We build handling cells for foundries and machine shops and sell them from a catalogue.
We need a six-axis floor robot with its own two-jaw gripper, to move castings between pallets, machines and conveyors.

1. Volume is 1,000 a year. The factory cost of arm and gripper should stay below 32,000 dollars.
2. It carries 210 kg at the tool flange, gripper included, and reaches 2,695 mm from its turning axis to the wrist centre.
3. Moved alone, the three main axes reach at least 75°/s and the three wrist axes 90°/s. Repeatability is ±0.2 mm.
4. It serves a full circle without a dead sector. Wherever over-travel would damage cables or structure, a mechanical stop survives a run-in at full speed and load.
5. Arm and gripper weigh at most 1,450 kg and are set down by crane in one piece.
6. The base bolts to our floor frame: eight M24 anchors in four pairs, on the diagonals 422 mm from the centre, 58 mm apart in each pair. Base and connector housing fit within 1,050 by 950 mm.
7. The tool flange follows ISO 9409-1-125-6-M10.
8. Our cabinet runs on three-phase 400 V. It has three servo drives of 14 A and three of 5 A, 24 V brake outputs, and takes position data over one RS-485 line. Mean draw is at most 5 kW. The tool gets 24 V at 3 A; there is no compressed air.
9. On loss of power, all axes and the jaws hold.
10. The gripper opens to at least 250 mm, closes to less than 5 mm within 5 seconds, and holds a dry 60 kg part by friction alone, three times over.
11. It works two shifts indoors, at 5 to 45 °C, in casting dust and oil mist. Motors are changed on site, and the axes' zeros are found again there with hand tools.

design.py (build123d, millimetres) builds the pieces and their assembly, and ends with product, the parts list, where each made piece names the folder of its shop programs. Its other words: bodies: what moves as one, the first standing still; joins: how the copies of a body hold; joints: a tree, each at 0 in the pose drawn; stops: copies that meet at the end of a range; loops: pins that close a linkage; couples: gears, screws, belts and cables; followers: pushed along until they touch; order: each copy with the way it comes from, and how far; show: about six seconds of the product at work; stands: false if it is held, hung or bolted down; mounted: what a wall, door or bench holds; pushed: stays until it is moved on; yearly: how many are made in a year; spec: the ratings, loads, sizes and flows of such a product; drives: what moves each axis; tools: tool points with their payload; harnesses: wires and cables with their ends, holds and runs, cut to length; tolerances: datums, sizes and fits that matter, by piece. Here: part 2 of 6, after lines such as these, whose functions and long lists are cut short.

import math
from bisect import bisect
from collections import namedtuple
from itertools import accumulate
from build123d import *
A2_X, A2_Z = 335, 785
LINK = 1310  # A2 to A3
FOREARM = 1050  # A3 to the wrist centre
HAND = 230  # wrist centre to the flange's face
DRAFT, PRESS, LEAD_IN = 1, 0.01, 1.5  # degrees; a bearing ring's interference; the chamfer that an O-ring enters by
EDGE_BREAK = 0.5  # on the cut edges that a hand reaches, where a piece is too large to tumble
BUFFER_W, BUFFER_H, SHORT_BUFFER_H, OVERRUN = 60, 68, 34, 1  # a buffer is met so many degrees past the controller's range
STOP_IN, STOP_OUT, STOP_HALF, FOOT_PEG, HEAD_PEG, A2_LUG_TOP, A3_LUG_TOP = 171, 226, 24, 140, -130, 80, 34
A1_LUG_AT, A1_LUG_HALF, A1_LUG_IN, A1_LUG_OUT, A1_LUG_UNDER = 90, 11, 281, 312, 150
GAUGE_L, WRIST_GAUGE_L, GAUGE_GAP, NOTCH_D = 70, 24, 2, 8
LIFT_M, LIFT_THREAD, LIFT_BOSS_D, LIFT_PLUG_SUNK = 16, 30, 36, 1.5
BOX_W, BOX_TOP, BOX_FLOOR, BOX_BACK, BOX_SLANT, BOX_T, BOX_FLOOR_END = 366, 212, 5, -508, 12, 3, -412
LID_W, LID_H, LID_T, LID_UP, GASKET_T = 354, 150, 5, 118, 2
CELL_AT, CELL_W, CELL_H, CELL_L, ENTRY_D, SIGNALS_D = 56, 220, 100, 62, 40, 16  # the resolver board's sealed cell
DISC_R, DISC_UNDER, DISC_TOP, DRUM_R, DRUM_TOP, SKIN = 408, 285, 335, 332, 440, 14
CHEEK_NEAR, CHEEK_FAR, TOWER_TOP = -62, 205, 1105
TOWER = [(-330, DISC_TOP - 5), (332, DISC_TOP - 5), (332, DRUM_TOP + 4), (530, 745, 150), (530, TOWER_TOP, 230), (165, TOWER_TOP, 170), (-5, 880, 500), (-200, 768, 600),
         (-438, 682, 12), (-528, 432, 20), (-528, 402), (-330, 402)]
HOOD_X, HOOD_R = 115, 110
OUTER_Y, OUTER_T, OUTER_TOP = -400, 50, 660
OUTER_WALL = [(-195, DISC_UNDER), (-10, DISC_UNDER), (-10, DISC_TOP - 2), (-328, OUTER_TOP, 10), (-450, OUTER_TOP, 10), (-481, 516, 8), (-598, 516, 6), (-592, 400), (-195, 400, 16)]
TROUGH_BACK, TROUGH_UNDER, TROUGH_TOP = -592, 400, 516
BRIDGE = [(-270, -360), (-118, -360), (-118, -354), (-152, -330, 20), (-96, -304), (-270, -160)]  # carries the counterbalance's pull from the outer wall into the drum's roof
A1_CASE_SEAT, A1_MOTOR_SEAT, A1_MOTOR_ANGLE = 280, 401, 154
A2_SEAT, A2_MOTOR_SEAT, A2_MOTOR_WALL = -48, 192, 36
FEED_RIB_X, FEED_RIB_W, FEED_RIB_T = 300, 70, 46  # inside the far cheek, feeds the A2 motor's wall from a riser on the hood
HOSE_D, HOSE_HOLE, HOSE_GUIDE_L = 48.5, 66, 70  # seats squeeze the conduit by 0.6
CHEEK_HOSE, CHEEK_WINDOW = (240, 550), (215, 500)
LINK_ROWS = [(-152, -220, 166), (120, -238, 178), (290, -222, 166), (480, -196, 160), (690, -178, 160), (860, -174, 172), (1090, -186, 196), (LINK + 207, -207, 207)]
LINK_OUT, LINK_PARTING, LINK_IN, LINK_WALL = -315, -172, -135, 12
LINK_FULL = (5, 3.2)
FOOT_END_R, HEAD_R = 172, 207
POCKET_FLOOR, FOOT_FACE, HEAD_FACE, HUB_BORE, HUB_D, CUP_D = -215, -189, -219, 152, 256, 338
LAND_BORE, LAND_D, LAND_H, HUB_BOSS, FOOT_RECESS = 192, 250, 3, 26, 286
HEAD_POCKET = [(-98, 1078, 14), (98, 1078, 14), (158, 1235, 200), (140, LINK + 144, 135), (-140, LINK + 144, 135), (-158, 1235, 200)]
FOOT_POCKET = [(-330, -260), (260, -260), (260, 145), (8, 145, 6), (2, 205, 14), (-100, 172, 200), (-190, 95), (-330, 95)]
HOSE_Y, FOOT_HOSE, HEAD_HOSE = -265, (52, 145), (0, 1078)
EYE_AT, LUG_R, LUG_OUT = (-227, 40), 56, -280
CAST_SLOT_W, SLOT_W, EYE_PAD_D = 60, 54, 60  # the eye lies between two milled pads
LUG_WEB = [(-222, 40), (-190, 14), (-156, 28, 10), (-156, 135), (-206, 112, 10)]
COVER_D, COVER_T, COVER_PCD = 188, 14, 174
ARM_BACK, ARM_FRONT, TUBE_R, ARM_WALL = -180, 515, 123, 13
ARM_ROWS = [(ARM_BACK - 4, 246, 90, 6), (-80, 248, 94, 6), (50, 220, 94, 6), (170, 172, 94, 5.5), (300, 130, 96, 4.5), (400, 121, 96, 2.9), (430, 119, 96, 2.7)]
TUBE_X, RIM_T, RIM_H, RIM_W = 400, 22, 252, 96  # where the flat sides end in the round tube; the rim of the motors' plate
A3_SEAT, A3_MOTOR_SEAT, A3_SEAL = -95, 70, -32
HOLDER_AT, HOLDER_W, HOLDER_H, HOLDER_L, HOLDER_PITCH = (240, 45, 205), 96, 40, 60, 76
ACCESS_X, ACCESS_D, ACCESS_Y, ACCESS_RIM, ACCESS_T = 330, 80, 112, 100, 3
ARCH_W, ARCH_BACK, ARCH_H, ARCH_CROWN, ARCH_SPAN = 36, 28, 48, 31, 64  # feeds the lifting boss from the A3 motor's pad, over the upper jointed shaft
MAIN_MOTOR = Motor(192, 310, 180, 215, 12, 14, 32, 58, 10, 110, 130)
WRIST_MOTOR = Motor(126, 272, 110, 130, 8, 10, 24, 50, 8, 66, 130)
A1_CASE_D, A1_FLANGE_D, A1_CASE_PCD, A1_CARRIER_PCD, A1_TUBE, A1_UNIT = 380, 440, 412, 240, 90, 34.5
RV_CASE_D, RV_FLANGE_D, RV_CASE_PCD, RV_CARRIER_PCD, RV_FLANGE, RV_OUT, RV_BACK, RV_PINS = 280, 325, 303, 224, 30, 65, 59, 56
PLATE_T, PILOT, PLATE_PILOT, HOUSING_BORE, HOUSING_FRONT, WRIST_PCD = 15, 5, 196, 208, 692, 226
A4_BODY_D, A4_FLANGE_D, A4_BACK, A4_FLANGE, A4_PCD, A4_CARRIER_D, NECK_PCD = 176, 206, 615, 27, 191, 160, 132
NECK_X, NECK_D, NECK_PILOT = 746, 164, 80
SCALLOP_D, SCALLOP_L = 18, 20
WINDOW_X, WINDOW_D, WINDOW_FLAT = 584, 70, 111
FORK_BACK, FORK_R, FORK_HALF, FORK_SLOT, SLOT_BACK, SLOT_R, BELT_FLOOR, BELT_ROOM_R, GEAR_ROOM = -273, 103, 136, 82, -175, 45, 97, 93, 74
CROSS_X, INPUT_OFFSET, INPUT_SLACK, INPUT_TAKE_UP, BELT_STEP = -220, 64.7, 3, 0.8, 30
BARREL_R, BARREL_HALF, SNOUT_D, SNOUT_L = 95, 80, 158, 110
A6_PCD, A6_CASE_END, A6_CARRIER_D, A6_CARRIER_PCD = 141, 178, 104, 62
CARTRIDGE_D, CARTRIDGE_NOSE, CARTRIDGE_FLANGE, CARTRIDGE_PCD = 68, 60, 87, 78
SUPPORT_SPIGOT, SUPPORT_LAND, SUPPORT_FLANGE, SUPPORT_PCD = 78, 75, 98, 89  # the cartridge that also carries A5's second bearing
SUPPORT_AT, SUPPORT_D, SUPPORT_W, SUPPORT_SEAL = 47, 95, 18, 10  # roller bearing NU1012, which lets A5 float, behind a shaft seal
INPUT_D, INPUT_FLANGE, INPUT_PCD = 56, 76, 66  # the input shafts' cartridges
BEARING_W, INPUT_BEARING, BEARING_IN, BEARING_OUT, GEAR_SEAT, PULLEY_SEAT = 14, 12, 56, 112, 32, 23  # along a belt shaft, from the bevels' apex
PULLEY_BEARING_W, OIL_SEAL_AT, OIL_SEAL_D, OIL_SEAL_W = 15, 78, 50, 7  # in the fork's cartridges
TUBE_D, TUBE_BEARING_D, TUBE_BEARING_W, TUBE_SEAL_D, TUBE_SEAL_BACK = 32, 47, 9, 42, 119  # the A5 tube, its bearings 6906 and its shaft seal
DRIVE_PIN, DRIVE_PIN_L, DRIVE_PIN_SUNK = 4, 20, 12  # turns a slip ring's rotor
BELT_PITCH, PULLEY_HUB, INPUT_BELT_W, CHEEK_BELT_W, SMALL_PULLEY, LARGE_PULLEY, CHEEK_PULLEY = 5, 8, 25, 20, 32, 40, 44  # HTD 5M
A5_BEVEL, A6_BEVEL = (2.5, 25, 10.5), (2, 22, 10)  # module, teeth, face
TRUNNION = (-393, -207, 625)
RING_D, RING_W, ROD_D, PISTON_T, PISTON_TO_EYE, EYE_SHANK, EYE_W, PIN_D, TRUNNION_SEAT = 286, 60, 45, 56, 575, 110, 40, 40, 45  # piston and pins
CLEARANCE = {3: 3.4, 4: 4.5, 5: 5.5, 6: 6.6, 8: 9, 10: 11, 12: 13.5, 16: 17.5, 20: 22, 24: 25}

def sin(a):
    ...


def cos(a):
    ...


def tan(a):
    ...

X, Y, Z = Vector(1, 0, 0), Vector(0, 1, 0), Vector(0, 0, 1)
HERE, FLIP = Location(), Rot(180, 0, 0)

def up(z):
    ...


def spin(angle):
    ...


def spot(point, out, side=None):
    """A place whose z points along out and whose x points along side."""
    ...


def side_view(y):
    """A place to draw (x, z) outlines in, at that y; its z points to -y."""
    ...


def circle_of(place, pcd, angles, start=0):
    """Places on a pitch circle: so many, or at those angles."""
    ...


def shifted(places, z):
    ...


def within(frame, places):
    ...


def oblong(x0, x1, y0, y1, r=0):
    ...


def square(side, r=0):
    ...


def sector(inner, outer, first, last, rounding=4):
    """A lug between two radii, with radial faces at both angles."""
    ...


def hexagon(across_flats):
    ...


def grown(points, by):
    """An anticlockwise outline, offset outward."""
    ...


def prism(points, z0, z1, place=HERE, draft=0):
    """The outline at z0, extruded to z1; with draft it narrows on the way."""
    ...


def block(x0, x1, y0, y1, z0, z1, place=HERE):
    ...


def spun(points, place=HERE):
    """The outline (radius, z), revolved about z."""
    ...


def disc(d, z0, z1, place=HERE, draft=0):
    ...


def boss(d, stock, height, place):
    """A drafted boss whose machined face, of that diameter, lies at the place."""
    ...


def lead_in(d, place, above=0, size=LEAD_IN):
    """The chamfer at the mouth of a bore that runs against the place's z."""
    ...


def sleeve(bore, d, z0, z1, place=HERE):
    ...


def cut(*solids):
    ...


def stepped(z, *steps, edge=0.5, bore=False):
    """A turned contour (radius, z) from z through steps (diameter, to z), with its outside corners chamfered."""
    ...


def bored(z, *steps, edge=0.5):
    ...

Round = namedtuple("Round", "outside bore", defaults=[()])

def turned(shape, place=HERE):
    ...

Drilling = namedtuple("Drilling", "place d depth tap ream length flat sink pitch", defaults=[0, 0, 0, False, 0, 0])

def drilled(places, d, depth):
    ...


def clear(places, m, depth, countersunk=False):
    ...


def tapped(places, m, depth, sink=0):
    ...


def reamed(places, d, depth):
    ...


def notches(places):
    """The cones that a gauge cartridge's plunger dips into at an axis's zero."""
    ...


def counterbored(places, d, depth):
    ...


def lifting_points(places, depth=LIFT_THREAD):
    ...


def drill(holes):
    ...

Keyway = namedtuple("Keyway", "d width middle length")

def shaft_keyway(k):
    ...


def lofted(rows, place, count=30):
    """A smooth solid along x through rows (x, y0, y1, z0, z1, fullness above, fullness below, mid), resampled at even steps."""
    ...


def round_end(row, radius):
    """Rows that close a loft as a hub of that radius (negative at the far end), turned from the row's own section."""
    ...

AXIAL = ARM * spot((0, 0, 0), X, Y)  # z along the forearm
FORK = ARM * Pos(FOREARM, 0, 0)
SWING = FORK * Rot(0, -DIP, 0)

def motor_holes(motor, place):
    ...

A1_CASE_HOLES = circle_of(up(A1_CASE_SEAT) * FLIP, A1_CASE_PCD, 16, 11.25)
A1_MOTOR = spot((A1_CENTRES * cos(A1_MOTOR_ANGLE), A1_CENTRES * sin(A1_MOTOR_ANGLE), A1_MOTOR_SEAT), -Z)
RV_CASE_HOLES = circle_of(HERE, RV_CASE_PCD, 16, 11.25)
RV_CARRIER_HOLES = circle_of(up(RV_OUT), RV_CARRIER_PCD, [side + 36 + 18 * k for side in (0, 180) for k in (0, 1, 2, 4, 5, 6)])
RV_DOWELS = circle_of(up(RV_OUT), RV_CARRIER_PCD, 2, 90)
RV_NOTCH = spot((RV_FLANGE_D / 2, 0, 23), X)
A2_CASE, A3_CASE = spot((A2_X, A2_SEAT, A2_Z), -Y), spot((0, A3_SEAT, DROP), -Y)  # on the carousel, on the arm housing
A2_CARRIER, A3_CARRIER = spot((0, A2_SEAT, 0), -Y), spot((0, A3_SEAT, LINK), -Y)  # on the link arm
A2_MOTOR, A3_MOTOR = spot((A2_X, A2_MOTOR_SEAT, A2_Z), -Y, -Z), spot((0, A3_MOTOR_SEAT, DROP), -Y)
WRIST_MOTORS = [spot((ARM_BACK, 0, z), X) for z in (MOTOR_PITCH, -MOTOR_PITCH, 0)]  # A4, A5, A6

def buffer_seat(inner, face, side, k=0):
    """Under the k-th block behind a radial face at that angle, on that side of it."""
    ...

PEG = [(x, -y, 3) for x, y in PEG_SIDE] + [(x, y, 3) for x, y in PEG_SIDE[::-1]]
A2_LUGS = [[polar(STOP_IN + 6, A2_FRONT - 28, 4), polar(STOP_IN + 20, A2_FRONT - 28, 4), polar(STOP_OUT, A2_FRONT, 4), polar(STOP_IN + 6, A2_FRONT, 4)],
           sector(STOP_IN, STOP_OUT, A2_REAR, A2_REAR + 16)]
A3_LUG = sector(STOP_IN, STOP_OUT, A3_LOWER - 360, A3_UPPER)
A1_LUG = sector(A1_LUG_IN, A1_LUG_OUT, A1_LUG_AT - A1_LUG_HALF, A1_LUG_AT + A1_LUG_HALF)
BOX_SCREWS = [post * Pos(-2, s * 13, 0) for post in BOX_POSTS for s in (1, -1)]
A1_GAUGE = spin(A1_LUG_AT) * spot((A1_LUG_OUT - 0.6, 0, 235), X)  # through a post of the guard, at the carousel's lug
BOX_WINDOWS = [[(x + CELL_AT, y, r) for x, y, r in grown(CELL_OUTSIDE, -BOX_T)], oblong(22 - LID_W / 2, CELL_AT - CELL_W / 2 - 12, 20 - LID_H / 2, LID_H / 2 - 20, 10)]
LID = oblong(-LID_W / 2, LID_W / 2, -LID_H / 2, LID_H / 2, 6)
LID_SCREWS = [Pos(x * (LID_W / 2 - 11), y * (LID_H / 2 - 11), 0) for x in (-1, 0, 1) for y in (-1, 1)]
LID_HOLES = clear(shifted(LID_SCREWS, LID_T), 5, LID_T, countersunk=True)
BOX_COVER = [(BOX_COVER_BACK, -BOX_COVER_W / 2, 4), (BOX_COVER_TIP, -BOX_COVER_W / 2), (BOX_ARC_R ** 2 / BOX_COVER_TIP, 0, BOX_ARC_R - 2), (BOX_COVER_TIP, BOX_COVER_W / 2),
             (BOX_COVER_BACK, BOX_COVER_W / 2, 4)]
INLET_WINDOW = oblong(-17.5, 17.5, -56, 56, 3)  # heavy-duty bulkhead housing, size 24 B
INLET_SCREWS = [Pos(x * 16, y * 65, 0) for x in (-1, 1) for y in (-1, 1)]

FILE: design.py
def make_box_cover():
    with BuildPart() as p:
        add(prism(BOX_COVER, 0, BOX_T))
        chamfer(p.faces().filter_by(Axis.Z).edges(), EDGE_BREAK)
        drill(clear(shifted(BOX_SCREWS, 2 * BOX_T - BOX_TOP), 8, BOX_T))
    return p.part


def make_box_lid():
    with BuildPart() as p:
        add(prism(LID, 0, LID_T))
        chamfer(p.faces().filter_by(Axis.Z).edges(), EDGE_BREAK)
        drill(LID_HOLES)
    return p.part


def make_lid_gasket():
    with BuildPart() as p:
        add(prism(LID, 0, GASKET_T))
        cut(*(prism(window, 0, GASKET_T) for window in BOX_WINDOWS), *(disc(6, 0, GASKET_T, s) for s in LID_SCREWS))
    return p.part


def make_motor_inlet():
    with BuildPart() as p:
        add([prism(oblong(-21.5, 21.5, -70, 70, 4), 0, 4), prism(grown(INLET_WINDOW, -0.5), -BOX_T - 6, 28)])
        cut(prism(grown(INLET_WINDOW, -3), 12, 28))
        drill(clear(shifted(INLET_SCREWS, 4), 4, 4))
    return p.part


def make_data_inlet():
    with BuildPart() as p:
        add([prism(hexagon(30), 0, 5), disc(25, -14, 0), disc(23, 5, 24)])
        cut(disc(19, 12, 24))
    return p.part


def make_board(width, height, screws):
    with BuildPart() as p:
        add(prism(oblong(-width / 2, width / 2, -height / 2, height / 2), 0, 1.6))
        cut(*(disc(3.2, 0, 1.6, s) for s in screws))
    return p.part


# ================================================================ Carousel

def cheek_y(z, side):
    """The outer face of the near (-1) or far (1) cheek at that height."""
    return (CHEEK_FAR if side > 0 else CHEEK_NEAR) - side * (z - DISC_TOP) * tan(DRAFT)


def between_cheeks(inset, z0=DISC_UNDER, z1=1150):
    ends = [(cheek_y(z, side) - side * inset, z) for side, z in ((-1, z0), (1, z0), (1, z1), (-1, z1))]
    return prism(ends, -700, 700, spot((0, 0, 0), X))


def outer_wall_y(z):
    return OUTER_Y + (z - DISC_UNDER) * tan(DRAFT)


TRUNNION_HOLES = [spot((TRUNNION[0], outer_wall_y(TRUNNION[2]), TRUNNION[2]), -Y), spot((TRUNNION[0], cheek_y(TRUNNION[2], -1) + 40, TRUNNION[2]), Y)]
CAROUSEL_CLIPS = [spot((32, -22, 810), Y, -X), spot((130, 160, 640), -Y, -X)]
CAROUSEL_EARTH = spot((50, 160, 500), -Y, Z)
CHEEK_TOOLING = [Pos(x, 0, z) for x, z in ((-300, 690), (-170, 740), (300, 475), (250, 1040), (400, 1050), (470, 985))]  # hold the casting on the machine
DISC_TOOLING = circle_of(up(DISC_TOP), 730, (45, 70, 95, 120, 285, 315))  # hold the casting on the machine
CHEEK_MOUTHS = [spot(at.position + Y * cheek_y(at.position.Z, side), Y * side) for side in (-1, 1) for at in CHEEK_TOOLING]
CAROUSEL_TOOLING_HOLES = drilled(CHEEK_MOUTHS + DISC_TOOLING, 8, SKIN + 2)
A2_PLUGS = circle_of(A2_MOTOR * FLIP, 2 * 128, (0, 90, 180))  # oil drain, level and filler
FEED_RIB = oblong(FEED_RIB_X - FEED_RIB_W / 2, FEED_RIB_X + FEED_RIB_W / 2, A2_MOTOR_SEAT - FEED_RIB_T, CHEEK_FAR + 20, 10)
A1_PLUG = Pos(90, 110, DISC_TOP + 10)  # filler, whose lower edge is the level
A1_RING_D, A2_RING_D, A2_PAD_D = 464, 328, 290
PIN_ACCESS = spot((TRUNNION[0], cheek_y(TRUNNION[2], 1), TRUNNION[2]), Y) * Rot(DRAFT, 0, 0)  # for the inner trunnion's drill, puller and grease gun
PIN_GROOVE, PIN_SCREW_L = 27, 12  # from the trunnion ring's side
TRUNNION_SCREWS = [Pos(TRUNNION) * Pos(0, side * (RING_D / 2 + PIN_GROOVE), PIN_D / 2 + PIN_SCREW_L) for side in (-1, 1)]
# Four legs of a sling lift the carousel, or the whole robot folded back, whose centre of gravity then lies between them.
DISC_LIFTS = circle_of(up(DISC_TOP), 740, (58, 135, 295))
CAROUSEL_LIFTS = DISC_LIFTS + [Pos(TRUNNION[0] + 41, OUTER_Y + OUTER_T / 2, OUTER_TOP)]
CAROUSEL_HOLES = (tapped(A1_CASE_HOLES + within(A2_CASE, RV_CASE_HOLES), 12, 24) + tapped(motor_holes(MAIN_MOTOR, A1_MOTOR) + motor_holes(MAIN_MOTOR, A2_MOTOR), 12, 20)
                  + tapped(shifted(TRUNNION_SCREWS, 11), 10, 26) + tapped(CAROUSEL_CLIPS + [CAROUSEL_EARTH], 8, 18) + tapped(A2_PLUGS, 16, A2_MOTOR_WALL + 5)
                  + tapped([A1_PLUG], 16, 30) + notches([A1_GAUGE]) + lifting_points(CAROUSEL_LIFTS))


def carousel_casting(stock=0):
    with BuildPart() as tower:
        add(prism(TOWER, -300, 300, side_view(0)))
        add(between_cheeks(0), mode=Mode.INTERSECT)
        cheeks = tower.faces().sort_by(SortBy.AREA)[-2:]
        fillet([e for face in cheeks for e in face.edges() if e.center().Z > TROUGH_UNDER + 5], 5)
    with BuildPart() as room:
        add(prism(grown(TOWER, -SKIN), -300, 300, side_view(0)))
        add([prism(oblong(-800, HOOD_X, CHEEK_NEAR + 10, CHEEK_FAR - 10, HOOD_R), TROUGH_UNDER + 2 + SKIN, 1200), block(-316, 318, -300, 300, DISC_TOP, 400)])
        add(between_cheeks(SKIN), mode=Mode.INTERSECT)
        cut(spun([(0, 20), (A2_RING_D / 2, 20), (A2_RING_D / 2, -36, 10), (150, -50, 10), (150, -260), (0, -260)], A2_CASE))  # A2's oil chamber
        cut(prism(FEED_RIB, TOWER_TOP, A2_Z, draft=DRAFT))
        cut(prism(square(MAIN_MOTOR.side + 1, 14), -stock, 76, A1_MOTOR), disc(132, 300, DISC_TOP + 10), disc(36, -20, 0, A1_PLUG))
        cut(*(disc(22, -30, 0, clip) for clip in CAROUSEL_CLIPS + [CAROUSEL_EARTH]), disc(84, -36, 0, TRUNNION_HOLES[1]),
            disc(ACCESS_D + 28, -8, -30, PIN_ACCESS, draft=12), *(prism(grown(lug, 8), -30, 10, A2_CASE) for lug in A2_LUGS))
    with BuildPart() as outer_wall:
        add(prism(OUTER_WALL, 300, 450, side_view(0)))
        add(prism([(OUTER_Y, DISC_UNDER), (OUTER_Y + OUTER_T, DISC_UNDER), (2 * OUTER_Y + OUTER_T - outer_wall_y(700), 700), (outer_wall_y(700), 700)], -700, 0,
                  spot((0, 0, 0), X)), mode=Mode.INTERSECT)
    with BuildPart() as underside:
        ring, rim, roof = A1_RING_D / 2, DRUM_R - SKIN - 2, DRUM_TOP - SKIN
        add(spun([(ring, DISC_UNDER - 20), (rim, DISC_UNDER - 20), (rim, roof, 10), (0, roof), (0, DISC_TOP), (ring, DISC_TOP, 10)]))
        cut(between_cheeks(-2, z0=200))
        add(spun(oblong(A1_RING_D / 2, -OUTER_Y - SKIN, DISC_UNDER - 20, DISC_TOP - SKIN, 8)))
        cut(*(disc(LIFT_BOSS_D + 6, -48, 0, lift, draft=-2) for lift in DISC_LIFTS))
    with BuildPart() as p:
        add(spun([(0, A1_CASE_SEAT - stock), (A1_RING_D / 2 - 2, A1_CASE_SEAT - stock), (A1_RING_D / 2 - 2, DISC_UNDER), (DISC_R, DISC_UNDER),
                  (DISC_R - 1.5, DISC_TOP, 6),
                  (DRUM_R + 1, DISC_TOP, 6), (DRUM_R - 2, DRUM_TOP, 6), (0, DRUM_TOP)], spin(90)))
        cut(prism([(outer_wall_y(200), 200), (outer_wall_y(400), 400), (-450, 400), (-450, 200)], -300, 300, spot((0, 0, 0), X)))
        add([tower.part, outer_wall.part, *(prism(lug, -20, A2_LUG_TOP, A2_CASE) for lug in A2_LUGS)])
        trough = [(TROUGH_BACK, TROUGH_UNDER), (-195, TROUGH_UNDER), (-195, TROUGH_UNDER + 18), (TROUGH_BACK + 18, TROUGH_UNDER + 18, 12),
                  (TROUGH_BACK + 14, TROUGH_TOP, 6), (TROUGH_BACK - 6, TROUGH_TOP, 6)]
        add(prism(trough, -CHEEK_NEAR - 8, -OUTER_Y - 20, side_view(0)))
        add(prism(BRIDGE, TROUGH_UNDER, DRUM_TOP, draft=2))
        cut(room.part)
        cut(underside.part)
        add([prism(A1_LUG, A1_LUG_UNDER, DISC_TOP - 2), prism(grown(A1_LUG, 10), DISC_UNDER + 5, DISC_TOP + 25)])
        cut(turned(Round(stepped(A1_CASE_SEAT - 9, (A1_CASE_D - 6, A1_CASE_SEAT + 11), (A1_CASE_D + 4, DISC_TOP - SKIN), (A1_TUBE + 14, DISC_TOP + 20), edge=0))))
        cut(disc(MAIN_MOTOR.spigot - 2 * stock, -5, 10, A1_MOTOR), disc(MAIN_MOTOR.spigot + 1, 10, 64, A1_MOTOR), disc(56, 50, 86, A1_MOTOR))
        cut(disc(ACCESS_D, -32, 2, PIN_ACCESS))
        cut(turned(Round(stepped(A2_SEAT - A2_MOTOR_SEAT - 20, (MAIN_MOTOR.spigot - 6, A2_SEAT - A2_MOTOR_SEAT + A2_MOTOR_WALL), (RV_CASE_D - 6, 30), edge=0)), A2_CASE))
        cut(disc(HOSE_HOLE, 30, 80, side_view(0) * Pos(*CHEEK_HOSE)), disc(90, -220, -170, side_view(0) * Pos(*CHEEK_WINDOW)))
    return p.part


def make_carousel():
    with BuildPart() as p:
        add(carousel_casting())
        cut(disc(A1_CASE_D, A1_CASE_SEAT - 1, A1_CASE_SEAT + 12), disc(A1_TUBE + 20, DISC_TOP - SKIN - 1, DISC_TOP - SKIN + 12))
        cut(disc(RV_FLANGE_D + 7, 0, 20, A2_CASE), disc(RV_CASE_D, -14, 1, A2_CASE), *(disc(TRUNNION_SEAT, -44, 2, hole) for hole in TRUNNION_HOLES))
        cut(disc(A2_PAD_D, -20, 0, A2_MOTOR), disc(MAIN_MOTOR.spigot, -1, 10, A2_MOTOR))
        cut(lead_in(A1_CASE_D, up(A1_CASE_SEAT) * FLIP), lead_in(RV_CASE_D, A2_CASE), *(lead_in(MAIN_MOTOR.spigot, motor * FLIP) for motor in (A1_MOTOR, A2_MOTOR)))
        cut(lead_in(TRUNNION_SEAT, TRUNNION_HOLES[0], 1, 2 * EDGE_BREAK))
        drill(CAROUSEL_HOLES + CAROUSEL_TOOLING_HOLES)
    return p.part


# ================================================================ Link arm

LINK_HUBS = [A2_CARRIER, A3_CARRIER]
HUB_FACES = [spot((0, FOOT_FACE, 0), -Y), spot((0, HEAD_FACE, LINK), -Y)]
HUB_SCREWS = [face * up(-RV_OUT) * hole for face in HUB_FACES for hole in RV_CARRIER_HOLES]
COVER_SCREWS = circle_of(HERE, COVER_PCD, 4, 0)
LUG = spot((EYE_AT[0], LUG_OUT, EYE_AT[1]), -Y)
LUG_L = LINK_IN - LUG_OUT + 2
PEGS = [hub * spin(a) for hub, a in zip(LINK_HUBS, (FOOT_PEG, HEAD_PEG))]
PEG_PADS = [peg * up(peg.position.Y - LINK_IN - 3) * FLIP for peg in PEGS]
PEG_PAD = sector(STOP_IN + 1, STOP_IN + BUFFER_W + 10, -STOP_HALF, STOP_HALF)
PEG_HEIGHTS = (BUFFER_H + 4, SHORT_BUFFER_H)
LINK_BUFFERS = [pad * buffer_seat(STOP_IN, side * STOP_HALF, -side) for pad in PEG_PADS for side in (1, -1)]
EYE_GROOVE = 22 - LUG_L
EYE_SCREW = LUG * spot((2.5 - PIN_D / 2 - PIN_SCREW_L, 0, EYE_GROOVE), -X)
HOSE_MOUTHS = [spot((FOOT_HOSE[0], HOSE_Y, FOOT_HOSE[1]), -Z), spot((HEAD_HOSE[0], HOSE_Y, HEAD_HOSE[1]), Z)]
CORE_HOLES = [spot((-12, LINK_IN + 2, z), Y) for z in (420, 850)]
LINK_EARTH = spot((-12, LINK_OUT + 34, 420), Y, -Z)  # reached through the lower core hole
A3_PLUG = spot((HEAD_R, -190, LINK), X)  # oil level, filler and, with the link level, drain
LINK_LIFT = Pos(0, A3_PLUG.position.Y, LINK + HEAD_R - 1.5)  # on the flat of the crown
EYE_PADS = [spot((EYE_AT[0], TRUNNION[1] - side * SLOT_W / 2, EYE_AT[1]), Y * side) for side in (1, -1)]
FOOT_HUB_T, HEAD_HUB_T = A2_SEAT - RV_OUT - FOOT_FACE, A3_SEAT - RV_OUT - HEAD_FACE
LINK_TILT = 30  # it is machined on an angle plate, and held there through four slanted holes
LINK_TOOLING = [side_view(POCKET_FLOOR) * Pos(x, z, 0) * Rot(LINK_TILT, 0, 0) * up(3) for x, z in ((-25, 160), (120, 112), (-60, 1145), (60, 1145))]
LUG_UP = Vector(-cos(LINK_TILT), 0, sin(LINK_TILT))  # on edge, tie bolts through the pegs and the lug's web hold it
PEG_TOOLING_UP = (44, 22)  # the foot's hole runs beside the gauge cartridge's thread, clear of it
PEG_TOOLING = [spot((pad * Pos(STOP_IN + 40, 0, height)).position, LUG_UP * side) * up(32) for pad, height, side in zip(PEG_PADS, PEG_TOOLING_UP, (1, -1))]
WEB_TOOLING = [spot((-154, -255, 79), -LUG_UP) * up(-5)]
FAR_TOOLING = [hole * up(-100) * FLIP for hole in LINK_TOOLING[:2]]  # the long ones are drilled from both ends
LINK_TOOLING_HOLES = drilled(LINK_TOOLING + PEG_TOOLING + FAR_TOOLING, 8, 66) + drilled(WEB_TOOLING, 8, 80)
# Each drill that would meet a slope starts on a cast flat, so far along its hole: in a dimple, or across the pull in a flute that runs out that way
SPOT_FACE_D, SPOT_FACE_H = 12, 12
DIMPLES = [hole * up(-depth) for hole, depth in zip(LINK_TOOLING + FAR_TOOLING, (6.5, 6.5, 6.5, 6.5, 8, 10))] + [hole * up(-58.5) * FLIP for hole in LINK_TOOLING[2:]]
FLUTES = [spot(flat.position, flat.z_axis.direction, out) * Rot(0, 2, 0) for flat, out in ((PEG_TOOLING[1] * up(-8.5), Y), (WEB_TOOLING[0], -Y))]
FLUTE = [(-SPOT_FACE_D / 2, -SPOT_FACE_D / 2, 4), (60, -SPOT_FACE_D / 2 - 3, 4), (60, SPOT_FACE_D / 2 + 3, 4), (-SPOT_FACE_D / 2, SPOT_FACE_D / 2, 4)]
LINK_HOLES = (clear(HUB_SCREWS[:12], 16, FOOT_HUB_T + 1) + clear(HUB_SCREWS[12:], 16, HEAD_HUB_T + 1)
              + reamed([hub * d * FLIP for hub in LINK_HUBS for d in RV_DOWELS], 12, 17)
              + tapped([face * s for face in HUB_FACES for s in COVER_SCREWS], 5, 13) + tapped([EYE_SCREW * up(29)], 10, 43, sink=14)
              + tapped(LINK_BUFFERS + [LINK_EARTH], 8, 18) + tapped([peg * RV_NOTCH * up(GAUGE_GAP + GAUGE_L) for peg in PEGS], 12, 60)
              + [Drilling(A3_PLUG, 14, HEAD_R - HUB_BORE / 2 + 2, tap=16, length=24)] + lifting_points([LINK_LIFT]))
# The eye's slot opens between the rod's two extreme directions.
EYE_SLOT = [(EYE_AT[0] + 44, EYE_AT[1] + 26, 52), (EYE_AT[0] - 76, EYE_AT[1] + 190), (-420, 0), (EYE_AT[0] + 160, EYE_AT[1] - 290)]


def link_rows(wall=0):
    return [(z, x0 + wall, x1 - wall, LINK_OUT + wall, LINK_IN - wall, *LINK_FULL, LINK_PARTING) for z, x0, x1 in LINK_ROWS]


def link_room(wall):
    rows = link_rows(wall)
    return lofted([(FOOT_HOSE[1] - 10, *rows[1][1:]), *rows[2:-1], (LINK - 125, *rows[-2][1:])], spot((0, 0, 0), Y, Z), 20)


def land(bore, d, stock, place):
    """A raised ring whose face is ground."""
    foot, top = (LAND_H + 1) * tan(10), stock * tan(10)
    return spun([(bore / 2 - foot, -LAND_H - 1), (d / 2 + foot, -LAND_H - 1), (d / 2 - top, stock), (bore / 2 + top, stock)], place)


def link_casting(stock=0):
    rows = link_rows()
    with BuildPart() as room:
        add(link_room(LINK_WALL))
        cut(prism(grown(FOOT_POCKET, 16), 0, 400, side_view(0)), prism(grown(EYE_SLOT, 12), 0, 400, side_view(0)))
        cut(prism(grown(HEAD_POCKET, 16), -POCKET_FLOOR - LINK_WALL, 400, side_view(0)), disc(CUP_D + 32, 0, 400, A3_CARRIER))
        cut(disc(34, -30, 0, LINK_EARTH), *(prism(PEG_PAD, 0, -32, pad, draft=-2) for pad in PEG_PADS))
    with BuildPart() as p:
        add(lofted(round_end(rows[0], FOOT_END_R) + rows[1:-1] + round_end(rows[-1], -HEAD_R)[::-1], spot((0, 0, 0), Y, Z), 60))
        cut(prism(HEAD_POCKET, -POCKET_FLOOR, 330, side_view(0), draft=-1.5))
        cut(prism(FOOT_POCKET, -POCKET_FLOOR, 330, side_view(0), draft=-1.5))
        cut(disc(CUP_D, RV_OUT + 4, 0, A3_CARRIER, draft=-2))
        parting = LUG_OUT - LINK_PARTING
        add(spun([(0, 0), (LUG_R - 12, 0), (LUG_R - 2, -8, 8), (LUG_R + 2, parting), (LUG_R, -LUG_L), (0, -LUG_L)], LUG))
        add(prism(LUG_WEB, -LUG_OUT - 8, -POCKET_FLOOR - 10, side_view(0), draft=-2))
        cut(prism(EYE_SLOT, -CAST_SLOT_W / 2, CAST_SLOT_W / 2, side_view(TRUNNION[1])))
        add([boss(EYE_PAD_D, stock, 5, pad) for pad in EYE_PADS])
        for hub in LINK_HUBS:
            add([disc(HUB_D, RV_OUT + LAND_H, hub.position.Y - LINK_PARTING, hub, draft=-2), land(LAND_BORE, LAND_D, stock, hub * up(RV_OUT) * FLIP)])
        cut(disc(FOOT_RECESS, -LAND_H, FOOT_FACE - POCKET_FLOOR, HUB_FACES[0], draft=-2))
        add([boss(COVER_D, stock, 6, face) for face in HUB_FACES] + [boss(HUB_BOSS, stock, 6, seat) for seat in HUB_SCREWS])
        for pad, height in zip(PEG_PADS, PEG_HEIGHTS):
            add([prism(PEG_PAD, 0, LINK_PARTING - pad.position.Y, pad, draft=-1.5), prism(PEG, height, -1, pad, draft=-1.1)])
        add([disc(ACCESS_D + 24, 0, -10, hole, draft=-20) for hole in CORE_HOLES])
        cut(room.part)
        cut(*(disc(HUB_BORE, -120, 5, face) for face in HUB_FACES), *(disc(HOSE_HOLE, -24, 4, mouth) for mouth in HOSE_MOUTHS),
            *(disc(ACCESS_D, -30, 1, hole) for hole in CORE_HOLES))
        cut(*(disc(SPOT_FACE_D, 0, SPOT_FACE_H, flat, draft=-LINK_TILT - 3) for flat in DIMPLES), *(prism(FLUTE, 0, SPOT_FACE_H, flat) for flat in FLUTES))
    return p.part

def make_link_arm():
    with BuildPart() as p:
        add(link_casting())
        cut(disc(PIN_D, -LUG_L - 2, 1, LUG), lead_in(PIN_D, LUG, 1, 2 * EDGE_BREAK))
        drill(LINK_HOLES + LINK_TOOLING_HOLES)
    return p.part


COVER_SEAL, FOOT_COVER_T = 158, FOOT_FACE - POCKET_FLOOR
COVER_REBATE = (COVER_SEAL + 6, 2.3)  # an O-ring seals on the hub's face
HEAD_COVER = Round(stepped(0, (COVER_D, COVER_T)), bored(0, COVER_REBATE, (140, 8), (0, COVER_T)))
FOOT_COVER = Round(stepped(0, (COVER_D, FOOT_COVER_T - 6), (FOOT_RECESS - 2, FOOT_COVER_T)), bored(0, COVER_REBATE, (140, 18), (0, FOOT_COVER_T)))
FOOT_COVER_HOLES, HEAD_COVER_HOLES = (clear(shifted(COVER_SCREWS, t), 5, t, countersunk=True) for t in (FOOT_COVER_T, COVER_T))


def make_turned(shape, holes=()):
    with BuildPart() as p:
        add(turned(shape))
        drill(holes)
    return p.part


def make_foot_cover():
    return make_turned(FOOT_COVER, FOOT_COVER_HOLES)


def make_head_cover():
    return make_turned(HEAD_COVER, HEAD_COVER_HOLES)


def barbed(hole, length):
    """A soft shank that ends at z = 0, with two barbs that take up the scatter of a cast hole."""
    return [(hole / 2 - 1, -length)] + [point for z in (-9, -5) for point in ((hole / 2 - 0.5, z), (hole / 2 + 1.1, z + 3), (hole / 2 - 0.5, z + 3))] + [(hole / 2, 0)]


def make_hose_grommet():
    return make_turned(Round(barbed(HOSE_HOLE, 16) + stepped(0, (HOSE_HOLE + 8, 5), edge=1), bored(-16, (HOSE_D, 5), edge=2)))


def make_hose_guide():
    return make_turned(Round(stepped(-HOSE_GUIDE_L, (HOSE_HOLE - 2, -12), (HOSE_HOLE - 0.16, 0), (HOSE_HOLE + 8, 5), edge=1),
                             bored(-HOSE_GUIDE_L, (HOSE_D + 7, 5), edge=2)))


def make_conduit_gland():
    with BuildPart() as p:
        add([turned(Round(barbed(HOSE_HOLE, 16))), prism(hexagon(80), 0, 28)])
        cut(turned(Round(bored(-16, (HOSE_D, 28), edge=4))))
    return p.part


def make_cap():
    return make_turned(Round(barbed(ACCESS_D, 10) + stepped(0, (ACCESS_D + 10, 2)), bored(-10, (ACCESS_D - 6, -1), (0, 2))))


def make_hole_plug():
    return make_turned(Round([(3.9, -8), (4.5, 0)]))


def make_cable_entry():
    return make_turned(Round(stepped(-4, (ENTRY_D + 4, 0), (ENTRY_D + 2.6, BOX_T), (ENTRY_D + 8, BOX_T + 5)), bored(-4, (SIGNALS_D, BOX_T + 5), edge=2)))


# ================================================================ Arm housing

ARM_FACE = spot((ARM_FRONT, 0, 0), X)
WRIST_BOLTS = circle_of(HERE, WRIST_PCD, range(30, 345, 15))  # none where the belts' window is
HOLDER_SEAT = Pos(*HOLDER_AT) * up(-HOLDER_H)
HOLDER_SCREWS = [Pos(s * HOLDER_PITCH / 2, 0, 0) for s in (1, -1)]
HOLDER_PAD = oblong(-HOLDER_W / 2 - 4, HOLDER_W / 2 + 4, -HOLDER_AT[1], HOLDER_L / 2 + 4)
ACCESS = spot((ACCESS_X, ACCESS_Y, 20), Y)
ACCESS_SCREWS = circle_of(HERE, (ACCESS_D + ACCESS_RIM) / 2, 4, 45)
ARM_CLIPS = [spot((20, ACCESS_Y, -125), Y, Z), spot((300, ACCESS_Y, -62), Y, Z)]
ARM_EARTH = spot((165, ACCESS_Y, -122), Y, X)
CLIP_SEAT_D = 30
ARM_LIFT = Pos(125, -42, 189) * Rot(0, 24, 0)
ARCH_AT = Pos(0, -ARM_LIFT.position.Y, 0) * ARM_LIFT * spot((-ARCH_BACK, 0, 0), X)
ARCH = [(ARM_LIFT.position.Y, 0), (ARM_LIFT.position.Y, -ARCH_H), (-ARCH_SPAN / 2, -ARCH_H), (-ARCH_SPAN / 4, -ARCH_CROWN, 12), (ARCH_SPAN / 4, -ARCH_CROWN, 12),
        (ARCH_SPAN / 2, -ARCH_H), (RIM_W, -ARCH_H), (RIM_W, 0)]
ARM_TOOLING = [Pos(-100, 0, -105), Pos(-30, 0, -135), Pos(195, 0, 20)]  # hold the casting on the machine, and are then plugged
ARM_MOUTHS = [spot(at.position + Y * y, Y * y) for ys in ((-94, -94, A3_SEAT - A3_LUG_TOP - 4), (94, 94, 94)) for at, y in zip(ARM_TOOLING, ys)]
RIM_GAP_Z, RIM_GAP_HALF, RIM_WEB, RIM_CORNER = 85, 23, 24, 46
MOTOR_SCALLOPS = [oblong(ARM_BACK - 30, ARM_BACK + 12, z - RIM_GAP_HALF, z + RIM_GAP_HALF, 10) for z in (-RIM_GAP_Z, RIM_GAP_Z)]  # between the motors, from each side
END_TOOLING = [Pos(0, y, z) for y, z in ((41, -97), (-41, -97), (35, 98))]  # tie bolts hold it on end
END_MOUTHS = [spot(at.position + X * (ARM_BACK + 8), -X) for at in END_TOOLING]
ARM_TOOLING_HOLES = (drilled(ARM_MOUTHS[:2] + ARM_MOUTHS[3:] + END_MOUTHS, 8, 24) + drilled(ARM_MOUTHS[2:3], 8, 60)
                     + drilled([spot(at.position + X * (ARM_FRONT + 3), X) for at in END_TOOLING], 8, 42))
A3_PAD_D, MOTOR_RECESS = RV_FLANGE_D + 7, square(MAIN_MOTOR.side + 12, 14)
ARM_HOLES = (tapped(within(A3_CASE, RV_CASE_HOLES), 12, 24) + tapped(motor_holes(MAIN_MOTOR, A3_MOTOR), 12, 20)
             + tapped(within(ARM_FACE, WRIST_BOLTS), 10, 26)
             + tapped([h for m in WRIST_MOTORS for h in motor_holes(WRIST_MOTOR, m)] + within(HOLDER_SEAT, HOLDER_SCREWS) + ARM_CLIPS + [ARM_EARTH], 8, 18)
             + tapped(within(ACCESS, ACCESS_SCREWS), 4, 9) + lifting_points([ARM_LIFT]))


def arm_body(wall=0):
    return lofted([(x, wall - h, h - wall, wall - w, w - wall, n, n, 0) for x, h, w, n in ARM_ROWS], side_view(0))


def arm_tube(wall=0):
    r = TUBE_R + 0.5 - wall
    return spun([(0, TUBE_X + wall), (r, TUBE_X + wall, 3), (r, ARM_FRONT + 6), (0, ARM_FRONT + 6)], spot((0, 0, 0), X, Z))


def arm_casting(stock=0):
    with BuildPart() as room:
        add([arm_body(ARM_WALL), arm_tube(ARM_WALL)])
        add(block(ARM_BACK + 26, ARM_FRONT - 36, -200, 200, -300, 300), mode=Mode.INTERSECT)
        cut(spun([(0, 9), (164, 9), (164, -36), (147, -46), (147, -70), (0, -70)], A3_CASE), prism(grown(MOTOR_RECESS, 10), -50, 30, A3_MOTOR))
        cut(prism(grown(A3_LUG, 10), -20, 9, A3_CASE), *(prism(oblong(-13, 13, -13, 60, 12), -34, 0, HOLDER_SEAT * s) for s in HOLDER_SCREWS))
        cut(disc(LIFT_BOSS_D, -48, 0, ARM_LIFT))
        cut(prism(ARCH, 0, ARCH_W, ARCH_AT))
    with BuildPart() as p:
        add([arm_body(), arm_tube(), prism(oblong(-RIM_W, RIM_W, -RIM_H, RIM_H, RIM_CORNER), ARM_BACK - 6, ARM_BACK + RIM_T, spot((0, 0, 0), X))])
        add(block(ARM_BACK - stock, ARM_FRONT + stock, -200, 200, -300, 300), mode=Mode.INTERSECT)
        add(boss(A3_PAD_D, stock, -A3_SEAT, A3_CASE))
        add(prism(A3_LUG, -12, A3_LUG_TOP, A3_CASE, draft=1.2))
        cut(*(prism(scallop, side * RIM_WEB, side * 110, side_view(0)) for scallop in MOTOR_SCALLOPS for side in (1, -1)))
        add([boss(ACCESS_RIM, stock, 40, ACCESS), *(boss(CLIP_SEAT_D, stock, 40, clip) for clip in ARM_CLIPS + [ARM_EARTH])])
        add(prism(HOLDER_PAD, -75, 0, HOLDER_SEAT))
        cut(room.part)
        cut(prism(MOTOR_RECESS, -stock, -50, A3_MOTOR, draft=-2), disc(MAIN_MOTOR.spigot - 6, -9, 35, A3_MOTOR))
        cut(disc(RV_CASE_D - 6, -RV_BACK - 2, 9, A3_CASE), disc(40, -80, 0, A3_CASE), disc(ACCESS_D, -50, 9, ACCESS))
        cut(disc(PLATE_PILOT - 6, -40, 9, ARM_FACE), *(disc(WRIST_MOTOR.spigot - 6, -9, 30, m) for m in WRIST_MOTORS))
    return p.part


def make_arm_housing():
    with BuildPart() as p:
        add(arm_casting())
        ends, seats = p.faces().filter_by(Axis.X).sort_by(Axis.X), p.faces().filter_by(Axis.Y).group_by(Axis.Y)[-1]
        chamfer([edge for face in (ends[0], ends[-1], *seats) for edge in face.outer_wire().edges()], EDGE_BREAK)
        cut(disc(RV_CASE_D, -14, 1, A3_CASE), disc(47, A3_SEAT - A3_SEAL - 5, -RV_BACK, A3_CASE), disc(MAIN_MOTOR.spigot, -1, 10, A3_MOTOR))
        cut(disc(PLATE_PILOT, -PILOT - 2, 1, ARM_FACE), *(disc(WRIST_MOTOR.spigot, -1, 10, m) for m in WRIST_MOTORS))
        cut(disc(A3_PAD_D + 4, 0, 5, A3_CASE), lead_in(RV_CASE_D, A3_CASE), lead_in(MAIN_MOTOR.spigot, A3_MOTOR * FLIP))
        drill(ARM_HOLES + ARM_TOOLING_HOLES)
    return p.part


def make_access_cover():
    with BuildPart() as p:
        add(disc(ACCESS_RIM, 0, ACCESS_T))
        drill(clear(shifted(ACCESS_SCREWS, ACCESS_T), 4, ACCESS_T))
    return p.part


HOLDER_EAR = 20
HOLDER_BASE = [(-HOLDER_W / 2, 0), (HOLDER_W / 2, 0), (HOLDER_W / 2, HOLDER_H, 3), (-HOLDER_W / 2, HOLDER_H, 3)]
CAP_HALF = [(HOLDER_W / 2, 0), (HOLDER_W / 2, HOLDER_EAR, 3), (28, HOLDER_EAR, 8), (16, HOLDER_H - 2, 12)]
HOLDER_CAP = CAP_HALF + [(-x, *rest) for x, *rest in CAP_HALF[::-1]]


def holder_holes(points):
    ear = max(y for x, y, *_ in points if x == HOLDER_W / 2)
    return clear([spot((s.position.X, ear, 0), Y) for s in HOLDER_SCREWS], 8, ear)


def make_hose_holder(points):
    with BuildPart() as p:
        add(prism(points, -HOLDER_L / 2, HOLDER_L / 2))
        cut(disc(HOSE_D, -HOLDER_L, HOLDER_L))
        drill(holder_holes(points))
    return p.part


def clip_eye(d, m=8):
    """The middle of a P-clip's loop; z along the cable."""
    return spot((d / 2 + m + 6, 0, d / 2 + m / 2), Y)


def make_clip(d, m=8):
    with BuildPart() as p:
        add([disc(d + 0.75 * m, -m - 2, m + 2, clip_eye(d, m)), block(-m - 2, d / 2 + m + 6, -m - 2, m + 2, 0, 0.375 * m)])
        cut(disc(d, -20, 20, clip_eye(d, m)), disc(m + 0.5, 0, m))
    return p.part


# ================================================================ Wrist: input housing and A4

PLATE = AXIAL * up(ARM_FRONT)
INPUT_AXES = [Pos(0, s * INPUT_OFFSET, 0) for s in (1, -1)]  # A4, A5
CARTRIDGE_SCREWS = circle_of(HERE, CARTRIDGE_PCD, 4, 45)
PLATE_SCREWS = circle_of(FLIP, WRIST_PCD, 2, 97.5)
PLATE_TOP = PLATE_T + PILOT
BEARING_PLATE = Round(stepped(-PILOT, (PLATE_PILOT - 0.06, 0), (2 * TUBE_R, PLATE_T), (HOUSING_BORE - 0.06, PLATE_TOP)),
                      bored(-PILOT, (TUBE_BEARING_D - 4, PLATE_TOP - TUBE_BEARING_W), (TUBE_BEARING_D - PRESS, PLATE_TOP)))
PLATE_HOLES = clear(shifted(WRIST_BOLTS, PLATE_T), 10, PLATE_T) + clear(PLATE_SCREWS, 6, PLATE_T, countersunk=True)
# Each input cartridge slides outward in a slot to tension its belt, and is clamped from behind; the belts are led on through two windows, and gauged through the housing's.
CLAMP_SCREWS = circle_of(HERE, INPUT_PCD, 2)
PLATE_WINDOWS, PLATE_WINDOW_D = circle_of(HERE, 128, 2), 54
INPUT_TRAVELS = [sorted((s * (INPUT_OFFSET - INPUT_SLACK), s * (INPUT_OFFSET + INPUT_TAKE_UP))) for s in (1, -1)]
CARTRIDGE_SLOTS, CLAMP_SLOTS = ([oblong(at.position.X - r, at.position.X + r, low - r, high + r, r) for low, high in INPUT_TRAVELS for at in places]
                                for r, places in ((INPUT_D / 2, [HERE]), (CLEARANCE[6] / 2, CLAMP_SCREWS)))
HOUSING_L = HOUSING_FRONT - ARM_FRONT
INPUT_HOUSING = Round(stepped(PLATE_T, (2 * TUBE_R, HOUSING_L), edge=1), bored(PLATE_T, (HOUSING_BORE, HOUSING_L - 32), (A4_BODY_D, HOUSING_L)))
A4_CASE = AXIAL * up(HOUSING_FRONT)
A4_SCREWS = circle_of(HERE, A4_PCD, 12, 7.5)
WINDOW = spot((WINDOW_FLAT, 0, WINDOW_X - ARM_FRONT), X)
A4_GAUGE_R, A4_GAUGE_AT, A4_EAR, GAUGE_HOLDER_T = 136, -18, 2, 12
GAUGE_HOLDER = [(105, -9, 3), (147, -12, 8), (147, 12, 8), (118, 30, 5), (102, 27, 3)]
GAUGE_HOLDER_SCREWS = circle_of(HERE, WRIST_PCD + 2, (0, 9))
GAUGE_HOLDER_HOLES = clear(shifted(GAUGE_HOLDER_SCREWS, GAUGE_HOLDER_T), 6, GAUGE_HOLDER_T) + tapped([Pos(A4_GAUGE_R, 0, GAUGE_HOLDER_T)], 12, GAUGE_HOLDER_T + 4)
INPUT_HOUSING_HOLES = (clear(shifted(WRIST_BOLTS, HOUSING_L) + [p * FLIP for p in shifted(WRIST_BOLTS, PLATE_T)], 10, (HOUSING_L - PLATE_T) / 2)
                       + [hole._replace(depth=34) for hole in tapped(shifted(A4_SCREWS, HOUSING_L), 8, 20)]
                       + tapped(shifted(PLATE_SCREWS, -PLATE_T) + within(up(HOUSING_L) * spin(A4_GAUGE_AT), GAUGE_HOLDER_SCREWS), 6, 15)
                       + tapped(within(WINDOW, ACCESS_SCREWS), 4, 9))


def make_bearing_plate():
    with BuildPart() as p:
        add(turned(BEARING_PLATE))
        cut(*(prism(slot, -PILOT, PLATE_TOP) for slot in CARTRIDGE_SLOTS + CLAMP_SLOTS), *(disc(PLATE_WINDOW_D, -PILOT, PLATE_TOP, w) for w in PLATE_WINDOWS))
        drill(PLATE_HOLES)
    return p.part


def scallops(places, z0, z1, r=7):
    return [prism(oblong(-r, 24, -r, r, r), z0, z1, p) for p in places]


def make_input_housing():
    with BuildPart() as p:
        add(turned(INPUT_HOUSING))
        cut(*(disc(CLEARANCE[10], PLATE_T, HOUSING_L, b) for b in WRIST_BOLTS))
        cut(disc(ACCESS_RIM + 2, 0, 15, WINDOW), disc(WINDOW_D, -16, 1, WINDOW), *scallops(WRIST_BOLTS, HOUSING_L - SCALLOP_L, HOUSING_L, SCALLOP_D / 2))
        drill([h for h in INPUT_HOUSING_HOLES if h.tap])
    return p.part


def make_gauge_holder():
    return make_plate(GAUGE_HOLDER, GAUGE_HOLDER_T, GAUGE_HOLDER_HOLES)


A4_FACE, A4_GRIP = NECK_X - HOUSING_FRONT, 18  # from the housing's front
NECK_SCREWS = circle_of(HERE, NECK_PCD, [side + a for side in (90, 270) for a in (-36, -12, 12, 36)])
NECK_PINS, SHEAR_PIN, SHEAR_PIN_L, SHEAR_PIN_OUT = circle_of(HERE, NECK_PCD, 2), 10, 20, 8  # two pins carry the torque of each wrist joint
A4_RING_SCREWS = circle_of(HERE, A4_PCD + 3, 3, 52.5)
A4_DRIVE, A6_DRIVE = spin(A4_GAUGE_AT) * Pos(86, 0, 0), spin(60) * Pos(57, 0, 0)  # the rotors' pins, in the fork's gauge ear and in the tool flange
A4_CASE_THREADS = tapped(shifted(A4_RING_SCREWS, A4_FLANGE), 3, 8)
A4_CARRIER_THREADS = tapped(shifted(NECK_SCREWS, A4_FACE), 10, 25)
INPUT_FLOOR = BEARING_OUT - 8
INPUT_APEX = ARM_FRONT + PLATE_TOP - INPUT_FLOOR  # where the input cartridges' own zero lies on the forearm
A5_BELT_X = INPUT_APEX + BEARING_OUT + PULLEY_HUB
A4_BELT_Z = A5_BELT_X + BELT_STEP - HOUSING_FRONT
INPUT_PULLEY_W, CHEEK_PULLEY_W = INPUT_BELT_W + 4, CHEEK_BELT_W + 4
A4_PULLEY_L, A4_PULLEY_GRIP, A4_PULLEY_SCREWS = INPUT_PULLEY_W + 3, 22, circle_of(HERE, 47, 6)
A4_INPUT_THREADS = tapped([s * FLIP for s in shifted(A4_PULLEY_SCREWS, A4_BELT_Z + A4_PULLEY_L)], 4, 10)


def make_a4_case():
    back = A4_BACK - HOUSING_FRONT
    with BuildPart() as p:
        add(turned(Round(stepped(back, (A4_BODY_D - 0.06, 0), (A4_FLANGE_D, A4_FLANGE)),
                         bored(back, (140.1, -60.05), (152.1, -0.05), (A4_CARRIER_D + 8.1, 20.05), (A4_CARRIER_D + 0.1, A4_FLANGE)))))
        cut(*scallops(A4_SCREWS, A4_GRIP, A4_FLANGE))
        drill(clear(shifted(A4_SCREWS, A4_GRIP), 8, A4_GRIP) + A4_CASE_THREADS)
    return p.part


def make_a4_carrier():
    back, seal, front = A4_BACK - HOUSING_FRONT, APEX - HOUSING_FRONT - TUBE_SEAL_BACK, APEX - HOUSING_FRONT - TUBE_FRONT_BEARING
    with BuildPart() as p:
        add(turned(Round(stepped(back, (140, -60), (152, 0), (A4_CARRIER_D + 8, 20), (A4_CARRIER_D, A4_FACE), (NECK_PILOT - 0.04, A4_FACE + PILOT)),
                         bored(back, (58.06, -60.05), (64.1, 0.05), (TUBE_D + 3, seal), (TUBE_SEAL_D, front - TUBE_BEARING_W), (TUBE_BEARING_D - PRESS, front),
                               (49.5, front + 1.85), (TUBE_BEARING_D, front + 5), (50, A4_FACE + PILOT), edge=0))))
        cut(disc(TUBE_SEAL_D + 1.6, 0, -2, up(front - TUBE_BEARING_W), draft=25))
        drill(A4_CARRIER_THREADS + reamed(shifted(NECK_PINS, A4_FACE), SHEAR_PIN, SHEAR_PIN_L - SHEAR_PIN_OUT))
    return p.part


def make_keyed(shape, keyways, holes=()):
    with BuildPart() as p:
        add(turned(shape))
        cut(*(shaft_keyway(k) for k in keyways))
        drill(holes)
    return p.part


def make_a4_input():
    face = A4_BELT_Z + A4_PULLEY_L
    return make_turned(Round(stepped(face, (58, -60), (64, 0)), bored(face, (38, face + 4), (34, 0))), A4_INPUT_THREADS)


def make_slip_ring_stator(bore, d, length, screws, lead):
    with BuildPart() as p:
        add([turned(Round(stepped(0, (d, length), edge=1), bored(0, (bore, length)))), block(d / 2 - 3, lead, -9, 9, 2, length - 2)])
        drill(counterbored(shifted(screws, length), 6, length - 20) + clear(shifted(screws, 20), 3, 20))
    return p.part


def make_a4_slip_ring_rotor():
    with BuildPart() as p:
        add([sleeve(A4_CARRIER_D + 0.1, 181.6, 0.5, 26.5), block(NECK_D / 2 + 1, 98, -8, 8, 25.5, 42)])
        cut(disc(DRIVE_PIN + 0.3, 17, 27, A4_DRIVE))
    return p.part


def make_a6_slip_ring_rotor():
    """Its socket stands in the tool flange."""
    with BuildPart() as p:
        add([sleeve(A6_CARRIER_D + 0.1, 123.6, 0.5, 27.5), disc(TOOL_SOCKET, 26.5, HAND - A6_CASE_END - 1, TOOL_LEAD)])
        cut(disc(DRIVE_PIN + 0.3, 18, 28, A6_DRIVE))
    return p.part


# ================================================================ Wrist: shafts, bevel gears and belts

CARTRIDGE_BORE, JOURNAL, SEAL_JOURNAL, TUBE_JOURNAL, NEEDLE_SEAT, NEEDLE_RACE = 47 - PRESS, 20 + PRESS, 25, 30 + PRESS, 21 - PRESS, 15
CARTRIDGE_END, SEALED_END, CARTRIDGE_SEAL, SHAFT_IN, SHAFT_OUT = BEARING_OUT + 4, BEARING_OUT + 6.5, BELT_FLOOR - 8, BEARING_IN - GEAR_SEAT, BEARING_OUT + PULLEY_SEAT


def cartridge_bore(start, seats, groove_d, groove_w, end):
    """Steps (diameter, to z), and behind the last the groove of a circlip DIN 472."""
    d = seats[-1][0]
    return bored(start, *seats)[:-2] + oblong(d / 2, groove_d / 2, BEARING_OUT, BEARING_OUT + groove_w) + bored(BEARING_OUT + groove_w, (d, end))[2:]


def sealed_bore(start):
    """A bearing 6204, the oil seal and a bearing 6304 each have a step of their own."""
    seats = [(40, BEARING_IN), (CARTRIDGE_BORE, OIL_SEAL_AT), (OIL_SEAL_D, OIL_SEAL_AT + OIL_SEAL_W + 3), (52 - PRESS, BEARING_OUT)]
    return cartridge_bore(start, seats, 55, 2.15, SEALED_END)


def inner_keyway(first=BEARING_IN):
    return Keyway(15, 5, first - GEAR_SEAT / 2, 28)


CARTRIDGE = Round(stepped(BEARING_IN - 5, (CARTRIDGE_NOSE, BARREL_HALF + 1), (CARTRIDGE_D - 0.04, CARTRIDGE_SEAL - 2), (CARTRIDGE_D - 4.8, CARTRIDGE_SEAL + 2),
                          (CARTRIDGE_D - 0.04, BELT_FLOOR), (CARTRIDGE_FLANGE, BELT_FLOOR + 10), (64, SEALED_END)), sealed_bore(BEARING_IN - 5))
CARTRIDGE_HOLES = clear(shifted(CARTRIDGE_SCREWS, BELT_FLOOR + 10), 5, 10)
# The roller bearing's inner ring is pressed on to the nose on the bench, between a shoulder and a snap ring, and passes fork and shaft seal with it.
NOSE_SEAT, NOSE_END, SNAP_GROOVE_D, SNAP_GROOVE_W, SUPPORT_OUT = CARTRIDGE_NOSE + 2 * PRESS, SUPPORT_AT - 4, 58.8, 1.6, SUPPORT_AT + SUPPORT_W
SUPPORT_NOSE = [(NOSE_SEAT / 2 - 0.5, NOSE_END)] + stepped(NOSE_END + 1, (NOSE_SEAT, SUPPORT_AT - SNAP_GROOVE_W), (SNAP_GROOVE_D, SUPPORT_AT), (NOSE_SEAT, SUPPORT_OUT),
                                                           (67, SUPPORT_OUT + 1), edge=0)
SUPPORT_BODY = stepped(SUPPORT_OUT + 4.5, (SUPPORT_LAND, BARREL_HALF + 1), (SUPPORT_SPIGOT - 0.04, BELT_FLOOR), (SUPPORT_FLANGE, BELT_FLOOR + 10), (64, SEALED_END))
SUPPORT_CARTRIDGE = Round(SUPPORT_NOSE + SUPPORT_BODY[1:], sealed_bore(NOSE_END))
SUPPORT_SCREWS = circle_of(HERE, SUPPORT_PCD, 4, 45)
SUPPORT_HOLES = clear(shifted(SUPPORT_SCREWS, BELT_FLOOR + 10), 5, 10)
INPUT_CARTRIDGE = Round(stepped(INPUT_BEARING - 5, (INPUT_D - 3, INPUT_FLOOR - PLATE_TOP), (INPUT_D - 0.04, INPUT_FLOOR), (INPUT_FLANGE, CARTRIDGE_END)),
                        cartridge_bore(INPUT_BEARING - 5, [(40, INPUT_BEARING), (CARTRIDGE_BORE, BEARING_OUT)], 49.5, 1.85, CARTRIDGE_END))  # two bearings 6204
INPUT_CARTRIDGE_HOLES = tapped(shifted(CLAMP_SCREWS, CARTRIDGE_END), 6, 15)
INPUT_CARTRIDGES = [AXIAL * up(INPUT_APEX) * a for a in INPUT_AXES]
FORK_CARTRIDGES = [spot((CROSS_X, 0, 0), Y, -X), spot((CROSS_X, 0, 0), -Y, -X), spot((0, 0, 0), -Y)]  # A5 rear, A6 rear, A6 front
FORK_BORES = list(zip(FORK_CARTRIDGES, (CARTRIDGE_D, CARTRIDGE_D, SUPPORT_SPIGOT)))
CARTRIDGE_THREADS = [c * up(BELT_FLOOR) * s for c, circle in zip(FORK_CARTRIDGES, (CARTRIDGE_SCREWS, CARTRIDGE_SCREWS, SUPPORT_SCREWS)) for s in circle]
CARTRIDGES = INPUT_CARTRIDGES + within(FORK, FORK_CARTRIDGES)
CROSS_SHAFTS = INPUT_CARTRIDGES + [CARTRIDGES[2] * spin(180 / A5_BEVEL[1]), CARTRIDGES[3] * spin(180 / A6_BEVEL[1]), SWING * spot((0, 0, 0), -Y, -Z)]
TUBE_SHAFT, INNER_SHAFT = (FORK * spot((CROSS_X, 0, 0), -X, side) for side in (Y, -Y))
A6_INPUT = SWING * spot((0, 0, 0), -Z, -Y) * spin(180 / A6_BEVEL[1])
APEX = FOREARM + CROSS_X
TUBE_GEAR_END, TUBE_FRONT_BEARING, TUBE_PULLEY, TUBE_BACK_BEARING = 94, 100, APEX - A5_BELT_X - INPUT_PULLEY_W, APEX - ARM_FRONT - PLATE_TOP
TUBE_END, NEEDLE_W = TUBE_BACK_BEARING + PLATE_TOP + PILOT + 2, 14
A5_TUBE = Round(stepped(BEARING_IN + 1, (TUBE_JOURNAL, TUBE_FRONT_BEARING + TUBE_BEARING_W), (TUBE_D, TUBE_PULLEY), (TUBE_JOURNAL, TUBE_END), edge=0.3),
                bored(BEARING_IN + 1, (NEEDLE_SEAT, BEARING_IN + 1 + NEEDLE_W), (17, TUBE_END - NEEDLE_W), (NEEDLE_SEAT, TUBE_END)))
A5_TUBE_KEYWAYS = [Keyway(30, 8, TUBE_GEAR_END - 11, 20), Keyway(30, 8, TUBE_BACK_BEARING - 12, 20)]
BEVEL_SPACER = Round(stepped(TUBE_GEAR_END, (33.8, TUBE_FRONT_BEARING), edge=0.2), bored(TUBE_GEAR_END, (30.1, TUBE_FRONT_BEARING), edge=0.2))
